**Product:** dual power automatic transfer switch, two-pole, 63 A

**Who needs it and why**
- Installers of small cabinets for shops, pump rooms and homes with a generator or second feed.
- When the normal supply fails, the load must move to the backup, and go back when the normal supply returns.
- These cabinets rarely have room for separate protection, so the switch must protect its own circuits.

**Goals**
- The two supplies are never joined, whether the switch is worked automatically or by hand.
- Transfer within 5 s of the new supply being available.
- Hand operation with both supplies dead, at 50 N or less on the handle.
- Protection against overload and short circuit on either supply, which still trips if the handle is held.
- Lamps show which supplies are live and which one feeds the load. The second indication is also sent out as a 230 V signal.

**Electrical**
- 230 V, 50 Hz, 63 A without pause; transfers a few times a week.
- The supplies are not synchronised.
- Instant trip between 5 and 10 times rated current; fault current 3 kA.
- IEC 60947-6-1.

**Fits**
- Upright on a cabinet panel, with four M6 bolts at 128 x 122 mm.
- Copper cables of 1 to 25 mm², supplies from above, load below.
- At most 170 mm wide, 160 mm high and 130 mm deep, with everything plugged in.
- At most 1.5 kg, as small cabinets have thin panels.

**Environment**
- Dry indoor cabinet, IP20.

**Business**
- 30,000 a year.
- Factory cost of 30 euros or less.

---

**What the brief asks of the mechanism**

Two unsynchronised 230 V supplies can stand 460 V apart, and their neutrals need not be at one potential, so both line and neutral must change over. Hand operation with everything dead rules out an interlock that exists only in the wiring. Cabinet depth and cost are the tightest limits.

**1. Two breakers, not a changeover switch**

A changeover switch with separate protection needs four pairs of 63 A contacts on top of those in the breakers. Two contactors need power to stay closed and can't be worked by hand. I use two two-pole breakers, whose own contacts do the transfer. Each pole is 18 mm wide, so a breaker takes 36 mm. Both breakers are identical apart from their arms and sensing leads, so one set of shell moulds serves both sides. This follows from the cost aim.

**2. The motor stands between the breakers**

Under the breakers, a 37.5 mm motor on the 11 mm deck would put the toggle tips at 11 + 37.5 + 76.5 = 125 mm. That leaves 5 mm of the allowed depth for cam, cover and handle. Between them, the motor and the 61 mm cam on its shaft need a 70 mm cover, and 36 + 70 + 36 = 142 mm. End plates and screw heads bring this to 151 mm.

**3. One cam throws both, and is the interlock**

Two drives would need a separate interlock. A reversing motor would need more switching and end stops. I choose a bought 10 rpm motor that turns one way, and a closed cam track with one hump. Each breaker has an arm whose ball runs in the track; the two balls lie on opposite sides of the axis.

- The hump lifts a ball 2 x 8.2 x sin 34° = 9.2 mm, which turns the arm 68°.
- By the time the lower cam has lifted one ball far enough for its contacts to touch, the other ball is on the flat, under the upper cam.
- Play there is 0.8 mm, so the other arm can stand at most 7° from off. Contacts don't touch before 30°.

The links pass dead centre at about 60°, so a closed breaker needs no power to stay closed. The cams are acetal with 3 mm plates, running greased. I estimate 0.4 to 0.55 N m greased and 0.9 dry, against the motor's 1.1 at full voltage: to be tested, also at low voltage.

**4. The hand turns the same spindle**

The handle sits on the cam's 10 mm hexagon spindle, so the hand obeys the same interlock. Its grip reaches 47 mm from the axis: 50 N gives 2.35 N m. The rim of the 53 mm disc alone would give 1.3 N m, which leaves little for the motor's gears beyond a dry cam. A selector opens the motor circuit for hand work.

**5. A pole that trips while it is held closed**

The toggle pushes a link, which hangs in a pawl on the rocker that carries the moving contact. The pawl stands on a latch. When the latch turns, the pawl falls off and a spring opens the contact, wherever the toggle is. A pin joins the latches of both poles. The open gap is about 5.7 mm.

- *Overload:* a 1.5 x 6 mm bimetal carries the current and bends against the latch.
- *Short circuit:* a coil of 2.5 turns of 3.2 mm wire drives a plunger. I estimate a trip at 6 to 7.5 times rated current.
- *Arc:* eight steel plates split it into nine. At roughly 20 V each that is 180 V a pole, or 360 V for two poles in series, against a mains peak of 325 V. An earth fault passes one pole only, and 180 V can't force its current down: the arc must go out as the current passes zero. If it doesn't at 3 kA, the chute needs more plates.

**6. Terminals for 1 to 25 mm²**

A 25 mm² strand at 75% fill is 6.5 mm thick. The cage opens 6.7 mm and closes fully on a thin wire. The mouth in the shell is 8.4 x 6.7 mm and the screw hole 6.2 mm, both too small for a 12 mm test finger.

**7. A folded base**

The base is 1.5 mm steel with a raised deck. At 3 mm it would weigh about 0.25 kg more and take the switch past 1.5 kg. Lips lanced from the deck guide the breakers, which are screwed down from below. Threads lie in drawn collars.

**8. Control without a processor**

The boards are drawn bare: their relay, fuses and lamp circuits aren't in the model yet, and their room is not shown. On the control board, the normal supply holds in a two-pole relay, which gives the motor line and neutral from the supply to be closed. A lobe on the cam presses a limit switch at each end position and stops the motor. Leads ahead of the fuses are PTFE, sleeved between breakers and cover, and the connectors between boards, drive and breakers are rated 600 V.

**Making, at 30,000 a year**

- *Progressive dies:* base, motor bridge (2 mm galvanised), arms, copper contacts and tongues, yoke and runner. These ask for one thickness and holes clear of bends.
- *Blanking:* arc plates, bimetal and terminal cages; the cages are then wrapped on a multi-slide.
- *Injection moulding:* cover and hoods (ABS V0), handle (ABS), shrouds (PC V0), breaker shells and toggles (glass-filled PA6 V0), rockers and pawls (PPS), latches (PBT), cams and end plates. These ask for even walls and draft; I use 0.5° on most faces.
- *Cold heading:* ball studs, axles, cores, plungers.
- *Wire forming:* links, coils, springs.
- *Sawn stock:* spindle from hexagon bar, rivets from brass tube.
- *Pressed and sintered:* silver contact tips.
- *Bought:* gear motor, limit switches, selector, lamps, signal plug, screws, pins and bushes.

**Assembly**

1. Weld and braze each pole's current path, with its sensing lead.
2. Load the case, add the partition, load the second pole, close with the lid and rivet. Calibrate, then fit shrouds and arm.
3. Build motor, limit switches, loom, spindle and cams on the bridge, and screw it to the base.
4. Slide the breakers on until they stand 19 mm short of home, so that the cover's lugs pass the balls.
5. Join the plugs, lower the cover with its boards and screw it down.
6. Push the breakers home, balls into the track, fit the handle, and screw the breakers from below.
7. Fit hoods, end plates and labels. Test both transfers and the insulation.

**Check against the brief**

- *Supplies never joined:* met by the cam's geometry, at 7° against 30°. With a welded contact, the link must tear it open or stall the cam: to be tested. The control relay also meets both supplies: its gaps must be worked out for 460 V.
- *Transfer in 5 s:* met from either end position; half a turn at 10 rpm takes 3 s. Missed if a hand has left the cam just past the position it must reach: the one-way motor then needs nearly a full turn, 6 s. A 15 rpm motor does that in 4 s; it must keep the 1.1 N m and be no wider. If it is taller, the deck must be opened below it: of the 49 - 11 = 38 mm between deck and bridge, the present motor leaves 0.5 mm.
- *Hand force 50 N:* to be tested. A dry cam alone asks 0.9 / 0.047 = 19 N; the motor's gears come on top.
- *Hand operation with dead supplies:* needs no power, but depends on that force: to be tested.
- *Trips while held:* provided by the pawl; to be tested.
- *63 A, trip range, 3 kA, IEC 60947-6-1, wear at a few transfers a week:* to be tested.
- *Lamps and signal:* the supply lamps are fed from ahead of the breakers' contacts, but their circuit is still to be drawn. The "feeds the load" lamp and signal are missed after a trip: they follow the cam, not the contacts, and stay on. A relay across the load must break their feeds when the load goes dead. They are also missed if a hand stops the cam when the contacts have closed but the lobe hasn't reached its limit switch: the load is then live with both lamps dark. Each arm must work a switch of its own for them, which closes between 7° and 30°, before the contacts touch.
- *Panel bolts:* met, with slots at 128 x 122 mm.
- *Cables:* supplies enter above and the load leaves below, as drawn. Met for 1 to 16 mm² at the supplies. A tightly stranded 25 mm² conductor has only 0.2 mm to spare, and a looser or flexible one, or one with a ferrule, must be pressed flat to enter: to be tested, and cage and mouth made higher if it won't. Missed at the load, where a 16 mm² cable and an equal link between the outputs need 2 x 5.2 = 10.4 mm of an 8.4 mm mouth.
- *Size:* met as drawn, 151 x 142 x 117 mm with the plug, against 170 x 160 x 130 mm; to be checked again with the boards' parts, faster motor, load relay, arm switches and built-in links.
- *Mass:* met as drawn, 1.32 kg. That leaves 0.18 kg for the boards' parts, faster motor, load relay, arm switches and built-in links: to be weighed.
- *IP20:* to be tested.
- *30 euros:* not costed yet, which must be done before release. Identical breakers, a one-way motor and stamped and moulded parts serve it. The harnesses, with 32 wires to cut, end and lay, count against it, as do the boards' parts, faster motor, load relay, arm switches and built-in links.

Other trade-offs: the installer must link the two breakers' outputs. Insulated links with load terminals of their own must be built in instead; their room is to be worked out. There is no padlock, so the load can come alive under someone working on it: the handle needs a padlock hole that holds it pointing up, where the upper cam keeps both breakers off, and the motor must bear stalling there. Pointing down, only springs keep them open. Replacing a breaker means taking the switch off the panel.

The faster motor, load relay, arm switches, built-in links, padlock hole and boards' parts aren't yet in the model that follows. All six hold up its release.

design.py (build123d, millimetres) builds the pieces and their assembly, and ends with product, the parts list, where each made piece names the folder of its shop programs. Its other words: bodies: what moves as one, the first standing still; joins: how the copies of a body hold; joints: a tree, each at 0 in the pose drawn; stops: copies that meet at the end of a range; loops: pins that close a linkage; couples: gears, screws, belts and cables; followers: pushed along until they touch; springs: their two ends; cables: drawn only; order: each copy with the way it comes from, and how far; show: about six seconds of the product at work; yearly: how many are made in a year; spec: the ratings, loads, sizes and flows of such a product; tools: tool points with their payload; harnesses: wires and cables with their ends, holds and runs, cut to length. Part 1 of 3:

FILE: design.py
"""Two-pole 63 A automatic transfer switch: two miniature breakers, thrown in turn by one motor-driven cam."""
from math import acos, asin, atan2, cos, degrees, radians, sin, tan

from build123d import *

DRAFT = 0.5
CUT = Mode.SUBTRACT

# Base
SHEET, BEND = 1.5, 0.8
BASE_W, BASE_L, RISER_Y, DECK = 148, 137, 54.6, 11
FIXING = (128, 122)  # slots for M6
RAIL_W, RAIL_TROUGH, RAIL_H, LIP_X, LIP_W = 35, 27, 5, 54, 17  # lanced lips with the sizes of a 35 mm DIN rail
LIP_TOP = DECK + RAIL_H - 0.1  # the lips guide the breakers, which are screwed flat on the deck
EARTH, EAR_W, EAR_END = (-45, 50.5), 13, 57  # M6 earth screw on a flat ear, for a lug of 16 mm2
COLLARS = {3: 1.3, 6: 1.8}  # every thread of the deck lies in a drawn collar

# Cover, hoods and controls
WALL = 2
COVER_W, FRONT, REAR, TOP, SEAM_Y = 70, -66.3, 53.8, 95, 21.4
AXIS_Y = -11  # handle, cam and motor
BAY_W, BAY_Y, BAY_Z = 34, -62, 74  # recess for the signal plug
PANEL, PANEL_Y, SELECTOR_Y = (64, 27.5), 36.3, 32.5
FRONT_LAMP, REAR_LAMP = (24.5, -58.7), (21, 39.5)
HOOD_W, HOOD_X, HOOD_TOP, HOOD_EAVE, HOOD_WALL = 49.8, (34.6, 74.6), 84.2, 81.8, 1.8
HOOD_LABEL, GRIP_LABEL, SIDE_LABEL, LABEL, FIELD = (26, 18), (41, 10), (21, 31), 0.2, 0.25
PLATE, PLATE_BOSS, PLATE_X = (46.8, 8.4, 2.5), 13, 72.7
DISC_D, GRIP_W, GRIP_L, GRIP_H, GRIP_SLOPE, HANDLE_Z = 53, 20, 47, 20.4, 2.3, 95.7
WAY, PLUG_W, PLUG_Y = 7.62, 30.4, BAY_Y - 0.2
WELL, WASHER = 14, 0.5  # seat of the handle's screw, toothed washer pressed flat
BOARD, SIGNAL_Z, CONTROL_Z = 1.6, 74.2, 70
SIGNAL_POSTS = [(x, -50) for x in (-27.5, 27.5)]
CONTROL_POSTS = [(x, y) for x in (-27.5, 27.5) for y in (26, 46)]
CONTROL_Y = 35.6
PADS = {  # where wires are soldered to the control board
    "normal in": (-13.2, 23.9), "normal fused": (-26.1, 32.6), "normal neutral": (-19.5, 48.1), "normal limit": (7.5, 23.6),
    "backup in": (13.2, 23.9), "backup fused": (26.1, 32.6), "backup neutral": (19.5, 48.1), "backup limit": (-3.5, 23.6),
    "normal return": (-19.5, 44.3), "backup return": (19.5, 44.3), "motor line": (-11.2, 45), "motor neutral": (7.5, 44.3),
    "selector": (-2, 45), "selector return": (-7.4, 45)}
SIGNAL_PADS = [(side * x, y) for side in (-1, 1) for x, y in ((22, -44.6), (17.6, -57.6))]  # line and neutral of each closed lamp

# Drive
MOTOR_D, MOTOR_H, MOTOR_SHAFT, MOTOR_HOLES = 50, 37.5, 7, 42
BRIDGE_W, BRIDGE_SPAN, BRIDGE_FOOT, BRIDGE_Z, BRIDGE_T = 56.5, 56, 10, 49, 2
BUSH_D, BUSH_X, BUSH_Z = 9.5, 19, 36  # the leads pass through the legs, well under the cam
BRIDGE_SCREWS = [(x, AXIS_Y + y) for x in (-18, 18) for y in (-34.5, 34.5)]
HEX, SPINDLE_Z, SPINDLE_L, CROSS_PIN_Z, SPINDLE_BORE, SPINDLE_TAP = 10, 52, 54.5, 56, 13, 10
SHAFT_BORE, CROSS_BORE = 7.03, 2.97  # reamed: a slip fit on the motor shaft, a press fit on the cross pin
CAM_D, CAM_T, HUB_D, KEY = 61, 3, 17, (5.6, 7.8, 1.2, 2)  # by a key on each hub, cams and handle go together one way only
RAMP, RETURN_RAMP = (7.9, 26.2), (0.5, 16.5)  # the lower cam has fallen away when the upper one tips the toggles, which then fly open
TRACK_PLAY = 0.8  # the track stops short of off, and springs take the toggles on to their own stops
RING_R, LOBE_R, LOBE_D, LOBE_LAG = 12.6, 16.4, 10, 12  # the lobe stops the motor with either ball well on the hump
BALL_D, BALL_X, LEVER, SWING = 5.5, 27.5, 8.2, 68
STUD_NECK, STUD_TENON, AXLE_D, AXLE_HEAD, AXLE_X = 3.4, 2.5, 3, (4.4, 1.4), 31.8
ARM_T, ARM_W, ARM_R, ARM_X = 1.2, 10, 12.6, (33, 71.8)
LIMIT_X, LIMIT_T, LIMIT_HOLES = 25.8, 6.4, (-15.8, -6.3)  # subminiature microswitch, 19.8 x 10.2; it trips 10.7 from its holes
INSULATOR = 1  # under each switch: 5.5 of air from its tabs to the bridge
LIMIT_PIVOT, LIMIT_TABS = Vector(LIMIT_X - 8.3, -18.5), (-19.3, -10.5, -3.2)  # common, normally open, normally closed

# What holds and guides the wires, for cable ties 2.5 wide
DECK_TIE, TIE_BRIDGE = (25, 39), (16, 5, 2.8)  # lanced from the deck, in line with the leg's notch: length, width, height
TIE_SLOT, TIE_BAR, TIE_RECESS = (2.4, 4), 4, 0.8  # two slots and the bar between them, in the bridge's legs and the cover's sides
COVER_TIES = {"normal": (-1, 38, 52), "backup": (1, 38, 52), "drive": (-1, 28, 37), "signal": (-1, -43, 46)}  # side, y, z: behind the breakers
TOP_TIE = (23.5, 12)  # a hole by the edge of the bridge's top
LEG_NOTCH, LEG_NOTCH_Z = 4.5, 22  # keeps a sensing lead from under the cover's rim
TAB_NOTCH, TAB_OFFSET = 3, 3.7  # in the insulator's edge, beside each tab, so that the tab keeps its 5.5 of air
MOTOR_OUTLET, OUTLET_Z = 45, 18  # heading and height of the motor's leads
SENSE_X, SENSE_Y, SENSE_NOTCH = 7, 12, 1.4  # a pole's sensing lead passes under the runner, and the seam closes round it
SELECTOR_TABS = (0, 7)
STAND_OFF = 19  # the breakers stand so far out on their lips while the cover goes on, so that its lugs pass the balls

# Breaker pole: x along it (the load end is -x), y up from the deck, z across it from its middle
POLE, POLE_Y, BREAKER_X = 18, -2, 53  # modular device: 18 a pole, nose 45
END, SHOULDER, NOSE, NOSE_TOP, FOOT, KNEE = 39.5, 42.5, 22.5, 64.5, 37, 14.7
SHROUD_END, SHROUD_TOP, TERMINAL = 46, 47.6, 33.5
RIVETS, PLATE_SCREWS = [(-18, 10.5), (32, 10.5)], [(-19.7, 60.5), (19.7, 60.5)]
RIVET_D, RIVET_BORE, SCREW_BOSS = 3, 2, 5.4
SLEEVE_D, SLEEVE_L, SLEEVE_BOSS = 5, 4, 7  # spigot across the seam, between the supply tongue and its rivet
TOGGLE = Vector(-9, 60.5)
FLOOR, LOW, PAD = 7.5, 4.7, 6.1  # inside of the shell, tops of its ribs
FOOT_SCREW, LUGS, LUG_X = 27, (-11, 11), 39.5  # screws that hold a breaker and the cover down
COPPER, TONGUE_Y, TONGUE_W, STRIP_W = 1.5, 26.45, 7.5, 12
CAGE_T, CAGE_W, CAGE_L, CAGE_Y, TERMINAL_SCREW = 1.5, 11.8, 8.4, (18.25, 28.05), 10
SERRATION = (4, 5, 1.2)  # grooves in the cage's floor: length, number, pitch
COIL_Y, COIL_X, COIL_R, WIRE, TURNS, COIL_PITCH, COIL_LEAD = 41.5, -6.4, 5.65, 3.2, 2.5, 3.3, 10.5
TUBE_D, TUBE_BORE, TUBE_X, CORE_X, CORE_NECK, STROKE = 8, 6.5, -20.85, -9.5, 5, 2.1  # the plunger reaches back through the yoke
CORE_D, CORE_BORE, SPRING_BORE, PLUNGER_D, ROD_D = 6.35, 2, (2.7, 3.5), 6, 1.8
YOKE_T, YOKE_Y, TIP, TIP_Y, HORN_Y = 1, 49.8, (1, 4, 5), 30, 25.65
CHUTE_X, CHUTE_Y, CHUTE_L, CHUTE_W, PLATES, PLATE_PITCH = -7, 16.5, 13, 12.8, 8, 2
ARC_T, CHEEK_T, RUNNER_T, RUNNER_Y = 1, 0.8, 0.8, 7.7
BIMETAL, BIMETAL_X, ROOT_Y = (1.5, 43, 6), 20, 10.3
LOOP_W, LOOP_Y, ADJUST_Y, ADJUST_COLLAR, ADJUST_SCREW = 5.4, 8.05, 14.3, 1.1, 6  # the supply tongue's loop carries the bimetal
BRAID_D, BRAID_Y, BRAID_END = 3.8, 33, (0, -9)  # 7 mm2 of 0.05 strands; it hangs in a loop and ends on the contact's side, near the pivot
PIVOT_L, BOSS_Z = 14, 5.2
PIVOT = Vector(5, 48)  # pin of rocker, contact and latch; the next sizes count from it, as the contacts touch
PAWL, EYE, PAWL_POST = Vector(7.5, 8), Vector(1.1, 7.4), 2.4  # the link aims just under the post, which takes most of its thrust
CATCH_R, CATCH_LEAN, CATCH_SLOPE, BITE = 7.6, 10, 0.09, 0.7
PAWL_BACK, PAWL_STOP = 146, 136  # headings of the pawl's back and of its stop on the rocker
HORN, HORN_L, HORN_LEAN = Vector(9.6, -3.3), 12, 72
TRIP, TRIP_D, TRIP_Z, TRIP_TURN = Vector(6, -3.5), (2.4, 3), (1.2, 5.9), 10
SEAT, LUG, LATCH_STOP, CONTACT_SPRING_Y, LATCH_SEAT, RETURN_SEAT = 2.2, 8, -5.9, -10, Vector(2, -7.7), Vector(-0.8, 5.5)
ROCKER_Z, BLADE_T, LATCH_Z, LINK_Z = (-3.1, -1.1), 2, (1.3, 4.5), 6.3
CRANK, CRANK_OFF, LINK, LINK_D, PLAY = 5.5, 42, 11.4, 1.5, 0.15
RESET = 9  # in the last degrees toward off the link lifts the pawl over the latch
RETURN_END = Vector(14.4, 53.3, -5.3)  # the return spring's seat in the shell
TORSION_WIRE, TORSION_R, TORSION_TURNS, TORSION_PITCH, TORSION_LEGS, TORSION_PRELOAD = 0.4, 3.4, 5.5, 0.8, (9.5, 6), 110  # toggle spring


def polar(radius, angle):
    return Vector(radius * cos(radians(angle)), radius * sin(radians(angle)))


def heading(vector):
    return degrees(atan2(vector.Y, vector.X))


def knee(a, reach_a, b, reach_b):
    """The point at these distances from a and b, on the left of the way from a to b."""
    span = (b - a).length
    return a + polar(reach_a, heading(b - a) + degrees(acos((reach_a**2 + span**2 - reach_b**2) / (2 * reach_a * span))))


def crank_pin(throw):
    return TOGGLE + polar(CRANK, CRANK_OFF - throw)


def rocker_turn(throw):
    """The latched rocker's angle from the touch of the contacts, with the toggle thrown so far from off."""
    return heading(knee(crank_pin(throw), LINK, PIVOT, EYE.length) - PIVOT) - heading(EYE)


def on_rocker(point, z=0):
    return PIVOT + Vector(point).rotate(Axis.Z, OPEN) + (0, 0, z)


def link_end(throw):
    """Where the link holds the pawl's eye while the rocker stays open."""
    return knee(on_rocker(PAWL), (PAWL - EYE).length, crank_pin(throw), LINK)


def pawl_turn(throw):
    """The pawl's angle then, from where it stands on the latch."""
    return heading(on_rocker(PAWL) - link_end(throw)) - heading(PAWL - EYE) - OPEN


OPEN, WIPE = rocker_turn(RESET), -min(map(rocker_turn, range(RESET, SWING)))  # the play of the pins takes 3 degrees of the wipe
PAWL_LIFT, PAWL_TURN = -pawl_turn(0), max(map(pawl_turn, range(SWING)))
TORSION_LEAN = degrees(asin((TORSION_R + TORSION_WIRE / 2 + SCREW_BOSS / 2) / (TOGGLE.X - PLATE_SCREWS[0][0])))
TOGGLE_Z = DECK + TOGGLE.Y
LIFT = 2 * LEVER * sin(radians(SWING / 2))
BALL_Z = TOGGLE_Z - LIFT / 2
HUMP = LIFT  # the whole swing, so that the links pass dead centre in spite of the drive's play
CAGE_RISE = TONGUE_Y - COPPER / 2 - CAGE_Y[0] - CAGE_T / 2
TONGUE_X = BIMETAL_X + BIMETAL[0] / 2 + COPPER / 2
LOOP_X = TONGUE_X + LOOP_W
FIXED_X = COIL_X + WIRE / 2  # back of the fixed contact
FACE_X = FIXED_X + COPPER + TIP[0]  # where the contacts meet
LEAD_X = COIL_X - TURNS * COIL_PITCH - WIRE / 2
UPPER_CAM_Z = BALL_Z + BALL_D / 2 + TRACK_PLAY
LIMIT_Z = BRIDGE_Z + BRIDGE_T
SHROUD_SEAT = [(0, -1), (FOOT - 0.1, -1), (END + 0.05, KNEE), (END + 0.05, SHOULDER + 0.05), (0, SHOULDER + 0.4)]
WIRE_NOTCH = [(POLE_Y + y, DECK + z) for y, z in ((-6, 0), (-4, RAIL_H), (4, RAIL_H), (6, 0))]  # flared, to gather a sensing lead
SKIRT_STEP = [(-RISER_Y - 1.2, 0), (-RISER_Y - 0.2, DECK), *WIRE_NOTCH, (BASE_L, DECK), (BASE_L, 0)]
ARM_WINDOW = (AXIS_Y - 13.5, AXIS_Y + 14, TOGGLE_Z - 10, TOGGLE_Z + 16)
PLUG_WINDOW = (-PLUG_W / 2 - 0.25, PLUG_W / 2 + 0.25, FRONT, BAY_Y + 3, BAY_Z, 84.6)


def rect(x0, x1, y0, y1, mode=Mode.ADD):
    with Locations(((x0 + x1) / 2, (y0 + y1) / 2)):
        return Rectangle(abs(x1 - x0), abs(y1 - y0), mode=mode)


def box(x0, x1, y0, y1, z0, z1, mode=Mode.ADD):
    with Locations(((x0 + x1) / 2, (y0 + y1) / 2, (z0 + z1) / 2)):
        Box(abs(x1 - x0), abs(y1 - y0), abs(z1 - z0), mode=mode)


def discs(d, *centres, mode=Mode.ADD):
    with Locations(*centres):
        Circle(d / 2, mode=mode)


def rods(d, z0, z1, *centres, mode=Mode.ADD):
    with Locations(*[Vector(c) + (0, 0, (z0 + z1) / 2) for c in centres or [(0, 0)]]):
        Cylinder(d / 2, abs(z1 - z0), mode=mode)


def outline(*points, mode=Mode.ADD):
    """A polygon through the points, whichever way round they run."""
    area = sum(Vector(a).cross(Vector(b)).Z for a, b in zip(points, points[1:] + points[:1]))
    return Polygon(*(points if area > 0 else points[::-1]), align=None, mode=mode)


def strip(points, thickness, radius, width, plane=Plane.XY):
    """Sheet bent along a centre line, with this inside radius."""
    with BuildPart() as part:
        with BuildSketch(plane):
            with BuildLine():
                FilletPolyline(*points, radius=radius + thickness / 2)
            trace(line_width=thickness)
        extrude(amount=width / 2, both=True)
    return part.part


def make_base():
    deck, foot, riser = DECK - SHEET / 2, SHEET / 2, RISER_Y - SHEET / 2
    root, lip = (RAIL_TROUGH - SHEET) / 2, LIP_TOP - SHEET / 2
    length, width, height = TIE_BRIDGE
    ramp = [(length / 2 - height, deck + height), (length / 2, deck), (length / 2 + SHEET, deck)]
    with BuildPart() as base:
        add(strip([(-BASE_L / 2, foot), (-riser, foot), (-riser, deck), (riser, deck), (riser, foot), (BASE_L / 2, foot)],
                  SHEET, BEND, BASE_W, Plane.YZ))
        chamfer([e for e in base.edges().filter_by(Axis.Z) if abs(e.center().Y) > FIXING[1] / 2], 3.5)
        with BuildSketch():
            with GridLocations(*FIXING, 2, 2):
                SlotOverall(10, 6.5)
            for x in (-1, 1):
                for y in (-1, 1):  # windows from which the lips rise
                    rect(x * (LIP_X - LIP_W / 2 - 2), x * (LIP_X + LIP_W / 2 + 2), POLE_Y + y * (root - 3), POLE_Y + y * (root + 10.2))
            discs(3.2, *foot_screws())
            rect(EARTH[0] - EAR_W / 2 - 2, EARTH[0] + EAR_W / 2 + 2, EARTH[1], BASE_L)
            with Locations(*deck_ties()):
                Rectangle(width, length)
        extrude(amount=DECK, mode=CUT)
        box(EARTH[0] - EAR_W / 2, EARTH[0] + EAR_W / 2, EARTH[1], EAR_END, DECK - SHEET, DECK)
        for d, places in base_threads().items():
            rods(d + SHEET, DECK - SHEET - COLLARS[d], DECK, *places)
            rods(d, 0, DECK, *places, mode=CUT)
        for y in (-1, 1):
            with Locations((-LIP_X, POLE_Y), (LIP_X, POLE_Y)):
                add(strip([(y * (root - 4), deck), (y * root, deck), (y * root, lip), (y * RAIL_W / 2, lip)], SHEET, BEND, LIP_W, Plane.YZ))
        with Locations(*deck_ties()):  # tie bridges
            add(strip([(-y, z) for y, z in ramp[::-1]] + ramp, SHEET, 0.2, width, Plane.YZ))
    return base.part


def deck_ties():
    return [(side * DECK_TIE[0], DECK_TIE[1]) for side in (-1, 1)]


def base_threads():
    return {3: BRIDGE_SCREWS + lug_screws(), 6: [EARTH]}


def lug_screws():
    return [(x, POLE_Y + y) for x in (-LUG_X, LUG_X) for y in LUGS]


def foot_screws():
    return [(x, POLE_Y + y) for x in (-BREAKER_X, BREAKER_X) for y in (-FOOT_SCREW, FOOT_SCREW)]


def cover_side(z):
    return COVER_W / 2 - (z - SHEET) * tan(radians(DRAFT))


def tie_slots():
    with GridLocations(TIE_BAR + TIE_SLOT[0], 0, 2, 1):
        RectangleRounded(*TIE_SLOT, 0.7)


def tie_opening(side, y, z):
    """Two slots through a side of the cover, and the recess in which the strap lies behind their bar."""
    wall = Plane((side * cover_side(z), y, z), (0, 1, 0), (side, 0, 0))
    with BuildPart() as opening:
        with BuildSketch(wall.offset(-WALL - 0.5)):
            tie_slots()
        with BuildSketch(wall.offset(-TIE_RECESS)):
            Rectangle(TIE_BAR + TIE_SLOT[0], TIE_SLOT[1])
        extrude(amount=3 * WALL)
    return opening.part


def make_cover():
    side, roof = COVER_W / 2, TOP - WALL
    with BuildPart() as cover:
        with BuildSketch(Plane.XY.offset(SHEET)):
            with Locations((0, (FRONT + REAR) / 2)):
                RectangleRounded(COVER_W, REAR - FRONT, 2)
        extrude(amount=TOP - SHEET, taper=DRAFT)
        fillet(cover.edges().group_by(Axis.Z)[-1], 1)
        with BuildSketch(Plane.XY.offset(SHEET)):
            with Locations((0, (FRONT + REAR) / 2)):
                RectangleRounded(COVER_W - 2 * WALL, REAR - FRONT - 2 * WALL, 1.5)
        extrude(amount=roof - SHEET, taper=DRAFT, mode=CUT)
        # The skirt steps over the deck and the sensing leads
        with BuildSketch(Plane.YZ):
            outline(*SKIRT_STEP)
        extrude(amount=COVER_W, both=True, mode=CUT)
        # Recess and window of the signal plug
        with BuildSketch(Plane.XY.offset(BAY_Z - WALL)):
            rect(-BAY_W / 2 - WALL + 0.4, BAY_W / 2 + WALL - 0.4, FRONT + 1.5, BAY_Y + WALL - 0.4)
        extrude(amount=roof + 0.5 - BAY_Z + WALL, taper=-DRAFT)
        with BuildSketch(Plane.YZ):
            outline((BAY_Y, 86), (BAY_Y + 1.8, 86), (BAY_Y + 8.3, roof + 0.5), (BAY_Y, roof + 0.5))
        extrude(amount=BAY_W / 2 + WALL - 0.3, both=True)
        with BuildSketch(Plane.XY.offset(TOP)):
            rect(-BAY_W / 2, BAY_W / 2, FRONT - 2, BAY_Y + 0.1)
        extrude(amount=BAY_Z - TOP, taper=DRAFT, mode=CUT)
        with BuildSketch(Plane.XY.offset(TOP)):
            rect(-BAY_W / 2, BAY_W / 2, FRONT - 2, BAY_Y + 6)
        with BuildSketch(Plane.XY.offset(88.5)):
            rect(-BAY_W / 2 + 0.2, BAY_W / 2 - 0.2, FRONT - 2, BAY_Y)
        loft(mode=CUT)
        box(*PLUG_WINDOW, CUT)
        # Slot pattern round the handle, seam and label field
        with BuildSketch(Plane.XY.offset(TOP)):
            for n in range(-4, 5):
                across = n * 3
                inner, outer = (28.6**2 - across**2) ** 0.5, 40.6 - abs(across)
                with Locations((0, AXIS_Y)), PolarLocations(0, 4, 45), Locations(((inner + outer) / 2, across)):
                    SlotCenterToCenter(outer - inner, 1.5)
            rect(-side, side, SEAM_Y - 0.5, SEAM_Y + 0.5)
        extrude(amount=-0.6, mode=CUT)
        for x in (-1, 1):
            with BuildSketch(Plane.XZ.offset(-SEAM_Y)):
                outline((x * (side - 0.6), DECK), (x * (side - 1.4), TOP), (x * (side + 1), TOP), (x * (side + 1), DECK))
            extrude(amount=0.5, both=True, mode=CUT)
        box(-PANEL[0] / 2, PANEL[0] / 2, PANEL_Y - PANEL[1] / 2 + 0.2, PANEL_Y + PANEL[1] / 2, TOP - 0.4, TOP, CUT)
        with BuildSketch(Plane.XY.offset(TOP)):
            discs(HUB_D + 0.9, (0, AXIS_Y))
            discs(3.2, *lamp_places())
            with Locations((0, SELECTOR_Y)):
                Rectangle(19.2, 12.9)  # cut-out of a 21 x 15 rocker switch
        extrude(amount=-WALL, mode=CUT)
        # Posts of the boards, windows for the arms, tie points, lugs that lie under the breakers
        for posts, z in ((SIGNAL_POSTS, SIGNAL_Z + BOARD), (CONTROL_POSTS, CONTROL_Z + BOARD)):
            with BuildSketch(Plane.XY.offset(roof)):
                discs(6.2, *posts)
            extrude(amount=z - roof, taper=DRAFT)
            with BuildSketch(Plane.XY.offset(z)):
                discs(2.4, *posts)
            extrude(amount=roof - z, taper=DRAFT, mode=CUT)
        box(-side, side, *ARM_WINDOW, CUT)
        add([tie_opening(*place) for place in COVER_TIES.values()], mode=CUT)
        with BuildSketch(Plane.XY.offset(DECK)):
            for x, y in lug_screws():
                rect(x * (side - 1) / LUG_X, x * (LUG_X + 3.3) / LUG_X, y - 4, y + 4)
            discs(3.4, *lug_screws(), mode=CUT)
        extrude(amount=2.2)
    return cover.part


def lamp_places():
    return [(side * x, y) for x, y in (FRONT_LAMP, REAR_LAMP) for side in (-1, 1)]


def hood_profile(inset, foot):
    with BuildSketch() as profile:
        with BuildLine():
            half = HOOD_W / 2 - inset
            Polyline((-half, HOOD_EAVE - inset), (-half, foot), (half, foot), (half, HOOD_EAVE - inset))
            ThreePointArc((half, HOOD_EAVE - inset), (0, HOOD_TOP - inset), (-half, HOOD_EAVE - inset))
        make_face()
        fillet(profile.vertices().group_by(Axis.Y)[-1], 1)
    return profile.sketch


def make_hood():
    """The right hood, in the axes of a pole, with z from the middle of the product."""
    inner, outer, flank = *HOOD_X, BREAKER_X + POLE
    with BuildPart() as hood:
        with BuildSketch(Plane.XY.offset(inner)):
            add(hood_profile(0, SHROUD_TOP + 0.05))
        extrude(amount=outer - inner, taper=DRAFT)
        fillet(hood.edges().group_by(Axis.Z)[-1].filter_by(lambda e: e.center().Y > SHROUD_TOP + 1), 0.6)
        with BuildSketch(Plane.XY.offset(inner)):
            add(hood_profile(HOOD_WALL, 0))
        extrude(amount=outer - HOOD_WALL - inner, taper=DRAFT, mode=CUT)
        with BuildSketch(Plane.YZ):  # the skirts stop short of the end plate
            outline((0, flank - 1), (TOGGLE.Y - 4.4, flank - 1), (TOGGLE.Y - 4.2, outer + 1), (0, outer + 1))
        extrude(amount=HOOD_W, both=True, mode=CUT)
        with BuildSketch(Plane.XY.offset(flank + 1)):
            rect(-PLATE[0] / 2 - 0.15, PLATE[0] / 2 + 0.15, 0, TOGGLE.Y + PLATE[1] / 2 + 0.15)
            discs(PLATE_BOSS + 0.3, TOGGLE)
        extrude(amount=3, mode=CUT)
        with BuildSketch(Plane.XY.offset(flank)):  # ears under the end plate
            discs(6.4, *PLATE_SCREWS)
            for x in (-1, 1):
                rect(x * 20, x * (NOSE + 1), TOGGLE.Y - 3.2, TOGGLE.Y + 3.2)
            discs(3.1, *PLATE_SCREWS, mode=CUT)
        extrude(amount=1)
        with BuildSketch(Plane.XZ.offset(-HOOD_TOP + 0.9)):
            with Locations((0, (inner + outer) / 2)):
                RectangleRounded(HOOD_LABEL[1] + 0.6, HOOD_LABEL[0] + 0.6, 2.3)
        extrude(amount=-2, mode=CUT)
    return hood.part


def make_left_hood():
    return mirror(make_hood(), Plane.XY)


def make_end_plate():
    length, width, thick = PLATE
    screws = [(x, 0) for x, _ in PLATE_SCREWS]
    with BuildPart() as plate:
        with BuildSketch():
            RectangleRounded(length, width, 1.5)
            discs(PLATE_BOSS, (TOGGLE.X, 0))
        extrude(amount=thick)
        fillet(plate.edges().group_by(Axis.Z)[-1], 0.4)
        rods(7.3, BREAKER_X + POLE + 1 - PLATE_X, 0, *screws)  # spacers
        rods(5.7, 0.3, thick, *screws, mode=CUT)
        rods(3.1, -1, thick, *screws, mode=CUT)
        rods(AXLE_HEAD[0] + 0.2, 0, 1.6, (TOGGLE.X, 0), mode=CUT)  # bearing of the arm's axle
    return plate.part


def key(z, mode=Mode.ADD):
    """The key on a cam's hub, or its notch in the piece above."""
    inner, outer, half, height = KEY
    play = 0.2 * (mode == CUT)
    box(inner - 5 * play, outer + play, -half - play, half + play, z, z + height + play, mode)


def grip_top(drop=0):
    return Plane(Pos(0, 0, GRIP_H - drop) * Rot(GRIP_SLOPE, 0, 0))


def make_handle():
    rim, half = DISC_D / 2, GRIP_W / 2
    with BuildPart() as grip:
        with BuildSketch() as plan:
            with BuildLine():
                Polyline((half, 1 - GRIP_L), (half, 16), (13.5, 20), (13.5, 22.6))
                mirror(about=Plane.YZ)
                ThreePointArc((13.5, 22.6), (0, rim - 0.2), (-13.5, 22.6))
                ThreePointArc((half, 1 - GRIP_L), (0, -GRIP_L), (-half, 1 - GRIP_L))
            make_face()
            fillet(plan.vertices(), 1.8)
        extrude(amount=GRIP_H + 3)
        draft(grip.faces().filter_by(lambda f: abs(f.normal_at().Z) < 0.5), Plane.XY, DRAFT)
        split(bisect_by=grip_top(), keep=Keep.BOTTOM)
        fillet(grip.faces().sort_by(Axis.Z)[-1].edges(), 1.2)
        with BuildSketch(Plane.YZ):  # the tip overhangs the cover
            outline((-DISC_D, 0), (-29.5, 0), (-29.7, 9.3), (-DISC_D, 9.3))
        extrude(amount=GRIP_W, both=True, mode=CUT)
    with BuildPart() as hollow:
        with BuildSketch():
            outline((1.7 - half, -27.7), (half - 1.7, -27.7), (half - 1.7, 23), (5, 23.9), (-5, 23.9), (1.7 - half, 23))
            rect(1.7 - half, half - 1.7, 3 - GRIP_L, -31.3)
        extrude(amount=GRIP_H, taper=DRAFT)
        split(bisect_by=grip_top(2.3), keep=Keep.BOTTOM)
    with BuildPart() as handle:
        with BuildSketch(Plane.XZ) as section:
            with BuildLine():
                Polyline((0, 8.5), (0, 0), (rim, 0), (rim - 0.15, 8.3), (22.2, 8.3), (22, 2.4))
                ThreePointArc((22, 2.4), (10, 7.3), (0, 8.5))
            make_face()
            fillet(section.vertices().filter_by(lambda v: v.X > 22.1 and v.Y > 8), 1.7)
        revolve()
        add(grip.part)
        with BuildSketch(Plane.XZ):  # underside of the disc
            with BuildLine():
                ThreePointArc((0, 6.5), (10, 5.2), (20.5, 0.8))
                Polyline((20.5, 0.8), (23.6, 0.8), (23.7, 6.4), (24.8, 6.4), (24.9, 0), (0, 0), (0, 6.5))
            make_face()
        revolve(mode=CUT)
        add(hollow.part, mode=CUT)
        with BuildSketch():  # hub with a hexagon socket, which seats on the spindle's end
            RegularPolygon(HEX / 2 + 1.6, 6, major_radius=False, rotation=30)
        extrude(amount=GRIP_H - 1.5, taper=-DRAFT)
        with BuildSketch():
            RegularPolygon(HEX / 2 + 0.15, 6, major_radius=False, rotation=30)
        extrude(amount=SPINDLE_Z + SPINDLE_L - HANDLE_Z, taper=DRAFT, mode=CUT)
        key(0, CUT)
        rods(4.4, 0, GRIP_H, mode=CUT)
        with BuildSketch(Plane.XY.offset(WELL)):
            Circle(4.4)
        extrude(amount=8, taper=-DRAFT, mode=CUT)
        with BuildSketch(grip_top()):
            SlotOverall(GRIP_LABEL[0] + 0.4, GRIP_LABEL[1] + 0.4, rotation=90)
        extrude(amount=-0.5, mode=CUT)
    return handle.part


def make_grip_label():
    with BuildPart() as label:
        with BuildSketch():
            SlotOverall(*GRIP_LABEL, rotation=90)
        extrude(amount=LABEL)
    return label.part


def make_hood_label():
    with BuildPart() as label:
        with BuildSketch():
            RectangleRounded(*HOOD_LABEL, 2)
        extrude(amount=LABEL)
    return label.part


def make_side_label():
    with BuildPart() as label:
        with BuildSketch():
            RectangleRounded(*SIDE_LABEL, 1.5)
        extrude(amount=LABEL)
    return label.part


def make_panel_label():
    with BuildPart() as label:
        with BuildSketch():
            RectangleRounded(PANEL[0] - 0.6, PANEL[1] - 0.8, 0.5)
            discs(3.2, *[(x, y - PANEL_Y) for x, y in lamp_places()[2:]], mode=CUT)
            rect(-10.7, 10.7, -PANEL[1], SELECTOR_Y - PANEL_Y + 7.7, CUT)
        extrude(amount=LABEL)
    return label.part


# The drive
def make_bridge():
    """Both ends are alike, so that it fits either way round."""
    top, foot, leg = BRIDGE_Z + BRIDGE_T / 2, DECK + BRIDGE_T / 2, BRIDGE_SPAN / 2
    half = [(leg, top), (leg, foot), (leg + BRIDGE_FOOT + 2, foot)]
    with BuildPart() as bridge:
        add(strip([(-y, z) for y, z in half[::-1]] + half, BRIDGE_T, 0.8 * BRIDGE_T, BRIDGE_W, Plane.YZ))
        with BuildSketch():
            Circle(7)
            discs(4.5, *motor_screws())
            discs(2, *limit_screws())
            discs(3.4, *[(x, y - AXIS_Y) for x, y in BRIDGE_SCREWS], TOP_TIE, -Vector(TOP_TIE))
        extrude(amount=LIMIT_Z, mode=CUT)
        with BuildSketch(Plane.XZ):
            discs(BUSH_D, (-BUSH_X, BUSH_Z), (BUSH_X, BUSH_Z))
            with Locations((0, LEG_NOTCH_Z)), GridLocations(BRIDGE_W, 0, 2, 1):
                SlotOverall(2 * LEG_NOTCH, LEG_NOTCH)
        with BuildSketch(Plane((0, 0, BUSH_Z), (0, 0, 1), (0, 1, 0))):
            tie_slots()
        extrude(amount=BRIDGE_SPAN, both=True, mode=CUT)
    return bridge.part


def make_insulator():
    with BuildPart() as insulator:
        with BuildSketch() as plan:
            rect(LIMIT_X - 7, LIMIT_X + 5, LIMIT_TABS[0] - 4, LIMIT_TABS[2] + 4)
            fillet(plan.vertices(), 1)
            discs(3, *limit_screws()[2:], mode=CUT)
            discs(TAB_NOTCH, *[(LIMIT_X + 5, y + TAB_OFFSET) for y in LIMIT_TABS], mode=CUT)
        extrude(amount=INSULATOR)
    return insulator.part


def motor_screws():
    return [(0, -MOTOR_HOLES / 2), (0, MOTOR_HOLES / 2)]


def limit_screws():
    return [(side * LIMIT_X, side * y) for side in (-1, 1) for y in LIMIT_HOLES]


def make_spindle():
    with BuildPart() as spindle:
        with BuildSketch():
            RegularPolygon(HEX / 2, 6, major_radius=False, rotation=30)
        extrude(amount=SPINDLE_L)
        rods(SHAFT_BORE, 0, SPINDLE_BORE, mode=CUT)
        with Locations((0, 0, SPINDLE_BORE)):
            Cone(3.4, 0, 2.6, align=(Align.CENTER, Align.CENTER, Align.MIN), mode=CUT)
        rods(4, SPINDLE_L - SPINDLE_TAP, SPINDLE_L, mode=CUT)
        rods(3.3, SPINDLE_L - SPINDLE_TAP - 3, SPINDLE_L, mode=CUT)
        with Locations((0, 0, CROSS_PIN_Z - SPINDLE_Z)):
            Cylinder(CROSS_BORE / 2, HUB_D, rotation=(0, 90, 0), mode=CUT)
    return spindle.part


def cam_plate(ramp, above, thickness):
    """A disc with one face so far above the path of the balls: a flat, a ramp, and the hump under the handle's tip."""
    with BuildLine() as path:
        FilletPolyline((-CAM_D, BALL_Z + HUMP), (-ramp[1], BALL_Z + HUMP), (-ramp[0], BALL_Z), (CAM_D, BALL_Z), radius=4)
    track = path.wire().offset_2d(abs(above), side=Side.LEFT if above > 0 else Side.RIGHT, closed=False)
    with BuildPart() as plate:
        with BuildSketch(Plane.YZ):
            with BuildLine():
                add([track, track.moved(Pos(0, thickness))])
                for end in (0, 1):
                    Line(track @ end, track @ end + (0, thickness))
            make_face()
        extrude(amount=CAM_D, both=True)
        rods(CAM_D, 0, TOP, mode=Mode.INTERSECT)
    return plate.part


def make_lower_cam():
    under = BALL_Z - BALL_D / 2 - CAM_T
    with BuildPart() as cam:
        for wall, taper, mode in ((0, -2 * DRAFT, Mode.ADD), (1.6, 2 * DRAFT, CUT)):  # ring, whose lobe presses the limit switches
            for d, centre in ((2 * RING_R, (0, 0)), (LOBE_D, polar(LOBE_R - LOBE_D / 2, -90 - LOBE_LAG))):
                with BuildSketch(Plane.XY.offset(SPINDLE_Z)):
                    discs(d - 2 * wall, centre)
                extrude(amount=BALL_Z - SPINDLE_Z + 2, taper=taper, mode=mode)
        add(cam_plate(RAMP, -BALL_D / 2, LIFT), mode=CUT)
        add(cam_plate(RAMP, -BALL_D / 2, -CAM_T))
        with BuildSketch(Plane.XY.offset(under + 1)):
            Circle(HUB_D / 2)
        extrude(amount=UPPER_CAM_Z - under - 1, taper=DRAFT)
        with BuildSketch(Plane.XY.offset(under + 1)):
            Circle(HUB_D / 2)
        extrude(amount=CROSS_PIN_Z - under - 1, taper=DRAFT)
        with BuildSketch(Plane.XY.offset(CROSS_PIN_Z)):
            RegularPolygon(HEX / 2 + 0.05, 6, major_radius=False, rotation=30)
        extrude(amount=UPPER_CAM_Z - CROSS_PIN_Z, taper=-DRAFT, mode=CUT)
        with Locations((0, 0, CROSS_PIN_Z)):  # seat on the cross pin
            Cylinder(1.5, HUB_D, rotation=(0, 90, 0), mode=CUT)
        key(UPPER_CAM_Z)
    return cam.part


def make_upper_cam():
    above = UPPER_CAM_Z - BALL_Z
    with BuildPart() as foot:  # stands on the lower cam's hub
        with BuildSketch(Plane.XY.offset(UPPER_CAM_Z)):
            Circle(HUB_D / 2 + 0.5)
        extrude(amount=LIFT, taper=-DRAFT)
        add(cam_plate(RETURN_RAMP, above + 1, 2 * LIFT), mode=CUT)
    with BuildPart() as cam:
        with BuildSketch(Plane.XY.offset(HANDLE_Z)):
            Circle(HUB_D / 2)
        extrude(amount=UPPER_CAM_Z - HANDLE_Z, taper=-DRAFT)
        add(cam_plate(RETURN_RAMP, above + 1, -2 * LIFT), mode=CUT)
        add(cam_plate(RETURN_RAMP, above, CAM_T))
        add(foot.part)
        with BuildSketch(Plane.XY.offset(HANDLE_Z)):
            RegularPolygon(HEX / 2 + 0.05, 6, major_radius=False, rotation=30)
        extrude(amount=UPPER_CAM_Z - 1 - HANDLE_Z, taper=-DRAFT, mode=CUT)
        key(UPPER_CAM_Z, CUT)
        key(HANDLE_Z)
    return cam.part


def make_arm():
    """The right arm about its axle, upright, with z from the middle of the product: the ball turns it, and it throws both toggles."""
    inner, outer = ARM_X
    with BuildPart() as arm:
        add(strip([(-5, inner), (ARM_R, inner), (ARM_R, outer), (-5, outer)], ARM_T, BEND, ARM_W, Plane.YZ))
        fillet(arm.edges().filter_by(Axis.Z).group_by(Axis.Y)[0], 4.5)
        with BuildSketch(Plane.XY.offset(inner)):
            SlotCenterPoint((-LEVER / 2, 0), (0, 0), 7.4)
        extrude(amount=ARM_T / 2, both=True)
        rods(AXLE_D + 0.1, 0, outer + 1, mode=CUT)
        rods(STUD_TENON + 0.1, 0, outer, (-LEVER, 0), mode=CUT)
        for z in (BREAKER_X - POLE / 2, BREAKER_X + POLE / 2):  # windows for the toggles
            box(-2.15, 2.15, ARM_R - 1, ARM_R + 1, z - LOW, z + LOW, CUT)
    return arm.part


def make_left_arm():
    return mirror(make_arm(), Plane.XY)


def make_ball_stud(riveted=True):
    """Runs in the track between the cams."""
    shoulder = ARM_X[0] - ARM_T / 2 - BALL_X
    with BuildPart() as stud:
        Sphere(BALL_D / 2)
        rods(STUD_NECK, 0, shoulder)
        rods(STUD_TENON, shoulder, shoulder + ARM_T + (0 if riveted else 1.55))
        if riveted:
            rods(3.7, shoulder + ARM_T, shoulder + ARM_T + 0.7)
    return stud.part


def make_axle():
    """Its head lies between the arm and the end plate."""
    cheek = ARM_X[1] + ARM_T / 2
    with BuildPart() as axle:
        rods(AXLE_D, AXLE_X, cheek)
        rods(AXLE_HEAD[0], cheek, cheek + AXLE_HEAD[1])
    return axle.part


# The shell of a breaker
def half_pole(outside=True):
    """The outer shape of half a pole, from its middle toward -z."""
    rail = RAIL_W / 2 + 0.2  # DIN foot: recess 35.4, a fixed hook and a sprung catch
    with BuildPart() as body:
        with BuildSketch(Plane.XY.offset(0 if outside else -POLE / 2)):
            outline((-FOOT, 0), (-19.8, 0), (-rail, 3.3), (-rail, RAIL_H), (rail, RAIL_H), (rail, 3.2), (15.7, 3.2), (15.7, 1.8), (17.5, 0),
                    (FOOT, 0), (END, KNEE), (END, SHOULDER), (NOSE, SHOULDER), (NOSE, NOSE_TOP), (-NOSE, NOSE_TOP),
                    (-NOSE, SHOULDER), (-END, SHOULDER), (-END, KNEE))
            discs(17.6, TOGGLE)
        extrude(amount=-POLE / 2 if outside else POLE / 2, taper=DRAFT)
    return body.part


def half_shell(outside=True, lap=False):
    """Half a pole's shell with the seats of all its parts."""
    wall, sill, lintel = POLE / 2 - FLOOR, CAGE_Y[0] + CAGE_T / 2, TONGUE_Y - COPPER / 2
    barrier = FACE_X + 0.05, FACE_X + 1.4, 44.4, YOKE_Y + 1.3  # between yoke and moving contact
    with BuildPart() as shell:
        add(half_pole(outside))
        with BuildSketch():
            end, shoulder, nose, top = END - wall, SHOULDER - wall, NOSE - wall, NOSE_TOP - wall
            outline((-35.8, 1.2), (-20.6, 1.2), (-19, 3.7), (-19, 6.3), (19, 6.3), (19, 1.2), (35.8, 1.2), (end, KNEE), (end, shoulder),
                    (nose, shoulder), (nose, top), (-nose, top), (-nose, shoulder), (-end, shoulder), (-end, KNEE))
            discs(15, TOGGLE)
        extrude(amount=-FLOOR, taper=DRAFT, mode=CUT)
        with BuildSketch(Plane.XY.offset(-FLOOR)):
            for x in (-1, 1):  # terminal chambers
                rect(x * 27.7, x * 29.1, sill - 2.9, shoulder + 0.5)
                rect(x * 27.7, x * (end + 0.5), sill - 3.1, sill - CAGE_T - 0.05)
            discs(5.6, RIVETS[0])
            discs(SLEEVE_BOSS, RIVETS[1])
            discs(SCREW_BOSS, *PLATE_SCREWS)
            for x, y in PLATE_SCREWS:
                rect(x - 2.6, x + 2.6, y, top + 0.5)
            rect(FIXED_X - 1.4, FIXED_X - 0.05, 27.8, 31)  # backs the fixed contact
            rect(LOOP_X - 2.2, LOOP_X - 0.8, 18, 23)  # hold the supply tongue
            rect(LOOP_X + 0.8, LOOP_X + 3.4, 8.5, 12)
            rect(-37, -35, 3.55, 8.5)  # channel of the rail catch
            rect(-37, -18, 7.3, 8.5)
            rect(-18.95, -16.5, 5.8, 9)
        extrude(amount=FLOOR, taper=DRAFT)
        with BuildSketch(Plane.XY.offset(-FLOOR)):
            rect(-15, -7, YOKE_Y + YOKE_T / 2 + 0.05, YOKE_Y + 1.8)  # yoke
            rect(*barrier)
        extrude(amount=FLOOR - LOW)
        rods(5, -FLOOR, -BOSS_Z, PIVOT)
        with BuildSketch(Plane.XY.offset(-FLOOR)):
            discs(8, *RIVETS)
            rect(-12, -10, 46, YOKE_Y + 1)
            for x in (-1, 1):  # guides of the cages, stops of the arc chute
                rect(x * TERMINAL - 1, x * TERMINAL + 1, 19.5, shoulder + 0.5)
                rect(CHUTE_X + x * (CHUTE_L / 2 + 0.1), CHUTE_X + x * (CHUTE_L / 2 + 1.3), 12, 23)
            rect(CHUTE_X - 4, CHUTE_X + 4, 24.9, 27)
            rect(CHUTE_X - 4, CHUTE_X + 4, 6, 8.1)
        extrude(amount=FLOOR - PAD)
        if lap:  # the half that is loaded overlaps the seam above the rail and at the rivets
            with BuildSketch():
                discs(SLEEVE_D, RIVETS[1])
            extrude(amount=SLEEVE_L, taper=DRAFT)
            with BuildSketch(Plane.XY.offset(-FLOOR)):
                rect(-17, LOOP_X, 5.8, 7.25)
                rect(-17, -14.05, 5.8, 14.5)
            extrude(amount=FLOOR, taper=DRAFT)
            with BuildSketch():
                rect(-14.95, LOOP_X - 0.3, 6.4, 7.18)
                rect(-14.95, -14.12, 6.4, 14.4)
            extrude(amount=3)
            with BuildSketch(Plane.XY.offset(-LOW)):
                rect(*barrier)
            extrude(amount=2 * LOW - 0.2, taper=DRAFT)
            with BuildSketch(Plane.XY.offset(-FLOOR)):
                x, y, _ = RETURN_END  # channel of the return spring
                rect(x - 5.8, x + 1.4, y - 3.6, y + 3.4)
                rect(x - 5.8, x, y - 2.4, y + 2.2, CUT)
                low, high = (on_rocker((LUG + 1.8, y)) for y in (-11.5, -9.5))  # open stop of the rocker
                outline(low, high, (nose + 0.5, high.Y), (nose + 0.5, low.Y))
            extrude(amount=FLOOR + ROCKER_Z[0] - 0.2, taper=DRAFT)
        else:
            with BuildSketch():
                discs(SLEEVE_D + 0.2, RIVETS[1])
            extrude(amount=-SLEEVE_L - 0.3, taper=DRAFT, mode=CUT)
        # Openings: cable mouths, tongues, screws, toggle, catch, vent and sensing wire
        for x in (-1, 1):
            with BuildSketch(Plane.YZ.offset(x * END)):
                rect(sill - 1.2, lintel + 1.2, -5.4, 5.4)
            extrude(amount=1.2, dir=(-x, 0, 0), taper=45, mode=CUT)
            box(x * (end - 0.05), x * END, sill, lintel, -4.2, 1, CUT)
            box(x * 27, x * 29.2, TONGUE_Y - 0.8, TONGUE_Y + 0.8, -TONGUE_W / 2 - 0.1, 1, CUT)
            with BuildSketch(Plane.XZ.offset(-shoulder)):  # the screw's head lies captive under the shoulder, out of a finger's reach
                discs(9.8, (x * TERMINAL, 0))
            extrude(amount=4, mode=CUT)
        with Locations((-TERMINAL, SHOULDER), (TERMINAL, SHOULDER)):
            Cylinder(3.1, 3.4, rotation=(90, 0, 0), mode=CUT)
        box(LOOP_X, 29.2, lintel - 1.2, lintel, -TONGUE_W / 2 - 0.1, 1, CUT)
        with Locations((END, ADJUST_Y)):  # for the key of the adjusting screw
            Cylinder(0.9, 20, rotation=(0, 90, 0), mode=CUT)
        with BuildSketch(Plane.XY.offset(-LOW)):
            with Locations(TOGGLE):
                outline(*[Vector(x, y).rotate(Axis.Z, -x / 2 * SWING / 2) for x, y in ((-2, 12), (-2, 0), (2, 0), (2, 12))])
            rect(-END, -35, 1.2, 3.55)
            rect(-21, -15, 1.2, 3.55)
            rect(-END, -36, 9, 12)
        extrude(amount=LOW, taper=-DRAFT, mode=CUT)
        box(SENSE_X - SENSE_NOTCH / 2, SENSE_X + SENSE_NOTCH / 2, 4, 8, -SENSE_NOTCH / 2, 4, CUT)
        rods(5.7, -POLE, 0, TOGGLE, mode=CUT)
        with BuildSketch(Plane.XY.offset(-POLE / 2)):
            discs(RIVET_D + 0.1, *RIVETS)
            discs(2.4 if outside else 3.1, *PLATE_SCREWS)  # the end plate's screws run through all three shells and tie the nose
        extrude(amount=POLE / 2 + SLEEVE_L, taper=-DRAFT, mode=CUT)
        rods(2.05, -PIVOT_L / 2 - 0.1, 0, PIVOT, mode=CUT)
        if outside:
            with BuildSketch(Plane.XY.offset(-POLE / 2)):
                discs(5.6, *RIVETS)
            extrude(amount=1.7, mode=CUT)
            with BuildSketch(Plane.XY.offset(-POLE / 2)):  # field of the label, blind plug, notch in the foot
                with Locations((2.5, 32)):
                    RectangleRounded(26, 47, 2)
                discs(6.5, (-15.5, 53))
            extrude(amount=FIELD, mode=CUT)
            rods(4.4, -POLE / 2, -8.3, (32, -0.7), mode=CUT)
            box(-16.4, -14.6, 50.8, 55.2, -POLE / 2, -8.3, CUT)
    return shell.part


def make_case():
    return half_shell(lap=True)


def make_lid():
    return mirror(half_shell(), Plane.XY)

def make_partition():
    """Closes the first pole and carries the second."""
    with BuildPart() as partition:
        add(mirror(half_shell(outside=False), Plane.XY, mode=Mode.PRIVATE).moved(Pos(0, 0, -POLE / 2)))
        add(half_shell(outside=False, lap=True).moved(Pos(0, 0, POLE / 2)))
        with BuildSketch():  # way of the trip pin
            with Locations(PIVOT):
                SlotArc(CenterArc((0, 0), TRIP.length, heading(TRIP) - WIPE - 2, WIPE + 2 + OPEN + TRIP_TURN, mode=Mode.PRIVATE), TRIP_D[1] + 0.6)
        extrude(amount=1.5, both=True, mode=CUT)
        with BuildSketch():  # barbs for the shrouds
            for x in (-1, 1):
                outline(*[(x * u, v) for u, v in (
                    (22, 42), (24.8, 42), (24.8, 46.3), (24, 47.2), (23.7, 47.2), (23.7, 46.3), (22, 46.3))])
        extrude(amount=2.5, both=True)
        feet = [(x, 0) for x in (-FOOT_SCREW, FOOT_SCREW)]
        with BuildSketch(Plane.XZ.offset(-0.5)):  # blind bosses of the foot screws
            discs(6.2, *feet)
        extrude(amount=-9.5)
        with BuildSketch(Plane.XZ):
            discs(2.45, *feet)
        extrude(amount=-8.8, taper=DRAFT, mode=CUT)
    return partition.part


def make_shroud():
    """The supply end's; the load end's is the same piece turned round."""
    roof = SHROUD_TOP - 1.2
    with BuildPart() as shroud:
        with BuildSketch(Plane.YZ.offset(NOSE + 0.1)):
            rect(-0.1, SHROUD_TOP + 1, -POLE - 0.05, POLE + 0.05)
        extrude(amount=SHROUD_END - NOSE - 0.1, taper=DRAFT)
        box(0, SHROUD_END, SHROUD_TOP, 60, -20, 20, CUT)
        fillet(shroud.edges().group_by(Axis.X)[-1], 0.5)
        with BuildSketch():
            outline(*SHROUD_SEAT)
        extrude(amount=20, both=True, mode=CUT)
        for z in (-1, 1):
            with BuildSketch(Plane.YZ.offset(NOSE + 0.1)):  # hollows
                rect(30.1, roof + 0.1, z * 0.55, z * (POLE - 1.15))
                rect(1.05, 12.2, z * 0.55, z * (POLE - 1.15))
            extrude(amount=SHROUD_END - 1.5 - NOSE - 0.1, taper=DRAFT, mode=CUT)
            with BuildSketch(Plane.YZ.offset(SHROUD_END)):  # cable window and vent
                rect(13.2, 29, z * 0.9, z * (POLE - 1.2))
            extrude(amount=-9, taper=DRAFT, mode=CUT)
            box(SHROUD_END - 2, SHROUD_END, 2.9, 4.5, z * 4.3, z * 13.7, CUT)
        box(NOSE, 25, SHOULDER, roof + 0.05, -1, 1, CUT)
        with BuildSketch(Plane.XZ.offset(-SHROUD_TOP)):
            discs(6.4, (TERMINAL, -POLE / 2), (TERMINAL, POLE / 2))
            rect(23.6, 24.9, -2.7, 2.7)
        extrude(amount=1.5, mode=CUT)
        for z, toe in ((0.9 - POLE, 42), (0, 38.5), (POLE - 0.9, 42)):
            with BuildPart(mode=Mode.PRIVATE) as rib:
                with BuildSketch(Plane.XZ.offset(-SHROUD_TOP)):
                    rect(25.1, toe, z - 0.7, z + 0.7)
                extrude(amount=-8, taper=1)
                split(bisect_by=Plane((toe, SHROUD_TOP + 0.3, 0), z_dir=(7.7, toe - 26.5, 0)), keep=Keep.BOTTOM)
            add(rib.part)
    return shroud.part


# Mechanism and current path of a pole
def make_toggle():
    """About its axle, the lever upright."""
    with BuildPart() as toggle:
        with BuildSketch():
            Circle(7.2)
            rect(-2, 2, 0, 16)
        extrude(amount=LATCH_Z[1], both=True, taper=DRAFT)
        with BuildSketch(Plane.XY.offset(1.8)):
            Circle(5.9)
        extrude(amount=-7, taper=-DRAFT, mode=CUT)
        for z in (-1, 1):
            with BuildSketch(Plane.XY.offset(3)):
                Circle(2.8)
            extrude(amount=z * (POLE / 2 - 0.1) - 3, taper=DRAFT)
        rods(AXLE_D + 0.1, -POLE, POLE, mode=CUT)
        rods(LINK_D + PLAY, -POLE, LINK_Z, polar(CRANK, CRANK_OFF - SWING / 2), mode=CUT)
        with Locations(Rot(0, 0, TORSION_LEAN - SWING / 2)):  # notch for the spring's leg
            box(-8, -3, -TORSION_R - TORSION_WIRE / 2, 1 - TORSION_R, -LOW, -2.4, CUT)
    return toggle.part


def make_toggle_spring():
    """Round the toggle's hub, wound left-handed: it turns the toggle to off, and so resets a tripped pole."""
    with BuildPart() as spring:
        with BuildLine():
            turns = Helix(TORSION_PITCH, TORSION_TURNS * TORSION_PITCH, TORSION_R, lefthand=True)
        with BuildSketch(turns ^ 0):
            Circle(TORSION_WIRE / 2)
        sweep(is_frenet=True)
        for end, leg in enumerate(TORSION_LEGS):
            with Locations(turns @ end - (0, 0.1, 0)):
                Cylinder(TORSION_WIRE / 2 - 0.01, leg + 0.1, rotation=(-90, 0, 0), align=(Align.CENTER, Align.CENTER, Align.MIN))
    return spring.part


def make_link():
    """Hooked in toggle and pawl: it pushes the contact shut, and pulls a stuck one open or else stalls the cam."""
    with BuildPart() as link:
        with BuildLine(Plane.XZ) as path:
            FilletPolyline((0, LATCH_Z[0]), (0, LINK_Z), (LINK, LINK_Z), (LINK, LATCH_Z[0]), radius=LINK_Z - LATCH_Z[1])
        with BuildSketch(Plane.XY.offset(LATCH_Z[0])):
            Circle(LINK_D / 2)
        sweep()
    return link.part


def make_rocker():
    back, face = ROCKER_Z
    seat_x, seat_y, _ = RETURN_SEAT
    stop = [PAWL + Vector(p).rotate(Axis.Z, PAWL_STOP) for p in ((2.8, 0), (6.2, 0), (6.2, -1.8), (2.8, -1.8))]
    with BuildPart() as rocker:
        with BuildSketch(Plane.XY.offset(back)):  # the plate covers the return spring
            outline((seat_x - 1.8, -1.5), (seat_x - 1.8, seat_y + 3.8), *stop[1:], PAWL + (2, 0), (LUG + 2.6, -3), (LUG + 1.6, -7.4), (3, -7.4))
            discs(5.4, PAWL)
            discs(TRIP_D[1] + 1.8, TRIP.rotate(Axis.Z, TRIP_TURN / 2), mode=CUT)
        extrude(amount=face - back)
        rods(5.8, 0.1 - BOSS_Z, face)
        rods(5, face, LATCH_Z[0] - 0.1, PAWL)  # the pawl's post stops the contact's tail
        rods(PAWL_POST, face, LATCH_Z[1] + 0.5, PAWL)
        with BuildSketch(Plane.XY.offset(face)):  # against this stop the link tears a stuck contact open
            outline(*stop)
        extrude(amount=LATCH_Z[1] - face, taper=DRAFT)
        with BuildSketch(Plane.XY.offset(back)):  # seat of the return spring
            rect(seat_x - 1.6, seat_x, 1, seat_y + 3.6)
            rect(seat_x - 1.6, seat_x + 2, seat_y + 2.5, seat_y + 3.6)
            discs(5.5, (0, 0), mode=CUT)
        extrude(amount=0.3 - FLOOR - back, taper=DRAFT)
        for z in (LATCH_Z[1], -BOSS_Z):  # seat of the contact and latch springs, stop of the latch
            with BuildSketch(Plane.XY.offset(back)):
                rect(LUG, LUG + 1.8, -12.5, LATCH_STOP)
            extrude(amount=z - back, taper=DRAFT)
        rods(2.1, -FLOOR, 0, mode=CUT)
    return rocker.part


def at_catch(x, y=CATCH_R):
    """From axes in which the latch's post stands upright; its face slopes, so that the load does part of the trip's work."""
    return Vector(x, y - CATCH_SLOPE * x).rotate(Axis.Z, CATCH_LEAN)


def make_pawl():
    """The link hangs in its eye; its finger stands on the latch. Once tripped, the latch rides on the finger's arc until the pawl is back."""
    tip = at_catch(-BITE / 2) - PAWL
    arc = [PAWL + polar(tip.length, PAWL_BACK), PAWL - (tip.length, 0), PAWL + tip]
    with BuildPart() as pawl:
        with BuildSketch(Plane.XY.offset(LATCH_Z[1])):
            with BuildLine():
                Polyline(arc[2], at_catch(1.5), EYE - (0, 1.5), PAWL - (0, 2), PAWL, arc[0])
                ThreePointArc(*arc)
            make_face()
            discs(4.4, PAWL)
            discs(3.4, EYE)
        extrude(amount=-3)
        rods(4.2, LATCH_Z[1], FLOOR - 0.2, PAWL)  # the shell keeps it on its post
        rods(PAWL_POST + PLAY, 0, FLOOR, PAWL, mode=CUT)
        rods(LINK_D + PLAY, 0, FLOOR, EYE, mode=CUT)
    return pawl.part


def make_latch():
    """The plunger strikes its paddle, the bimetal's end pushes under its slanting horn."""
    (low, high), heel = LATCH_Z, LATCH_SEAT.Y - 1.6
    paddle, tip, (seat_x, seat_y, _) = FACE_X - PIVOT.X + 1.4, HORN + polar(HORN_L, HORN_LEAN), LATCH_SEAT
    with BuildPart() as latch:
        with BuildSketch(Plane.XY.offset(high)):
            outline(at_catch(-2.6, 1), at_catch(-1.8), at_catch(BITE / 2), at_catch(-0.3, 1), (1, -0.8), (HORN.X - 1.6, -0.8),
                    tip + polar(1.3, HORN_LEAN + 90), tip, HORN, (HORN.X - 0.4, LATCH_STOP), (seat_x, LATCH_STOP), (seat_x, heel),
                    (paddle + 2, heel), (paddle, -8.4), (paddle, -5.2), (-3.3, -3.8))
            Circle(2.3)
        extrude(amount=-3)
        box(paddle, paddle + 1.6, -8.4, -5.2, low - 2.6, high)
        box(seat_x, seat_x + 1, seat_y - 0.7, seat_y + 0.7, 2.3, 3.7)  # locates the spring
        rods(4.4, low - 0.2, BOSS_Z - 0.15)
        rods(4.4, *TRIP_Z, TRIP)
        rods(2 + PLAY, 0, PAD, mode=CUT)
        rods(TRIP_D[0] + PLAY, 0, PAD, TRIP, mode=CUT)
    return latch.part
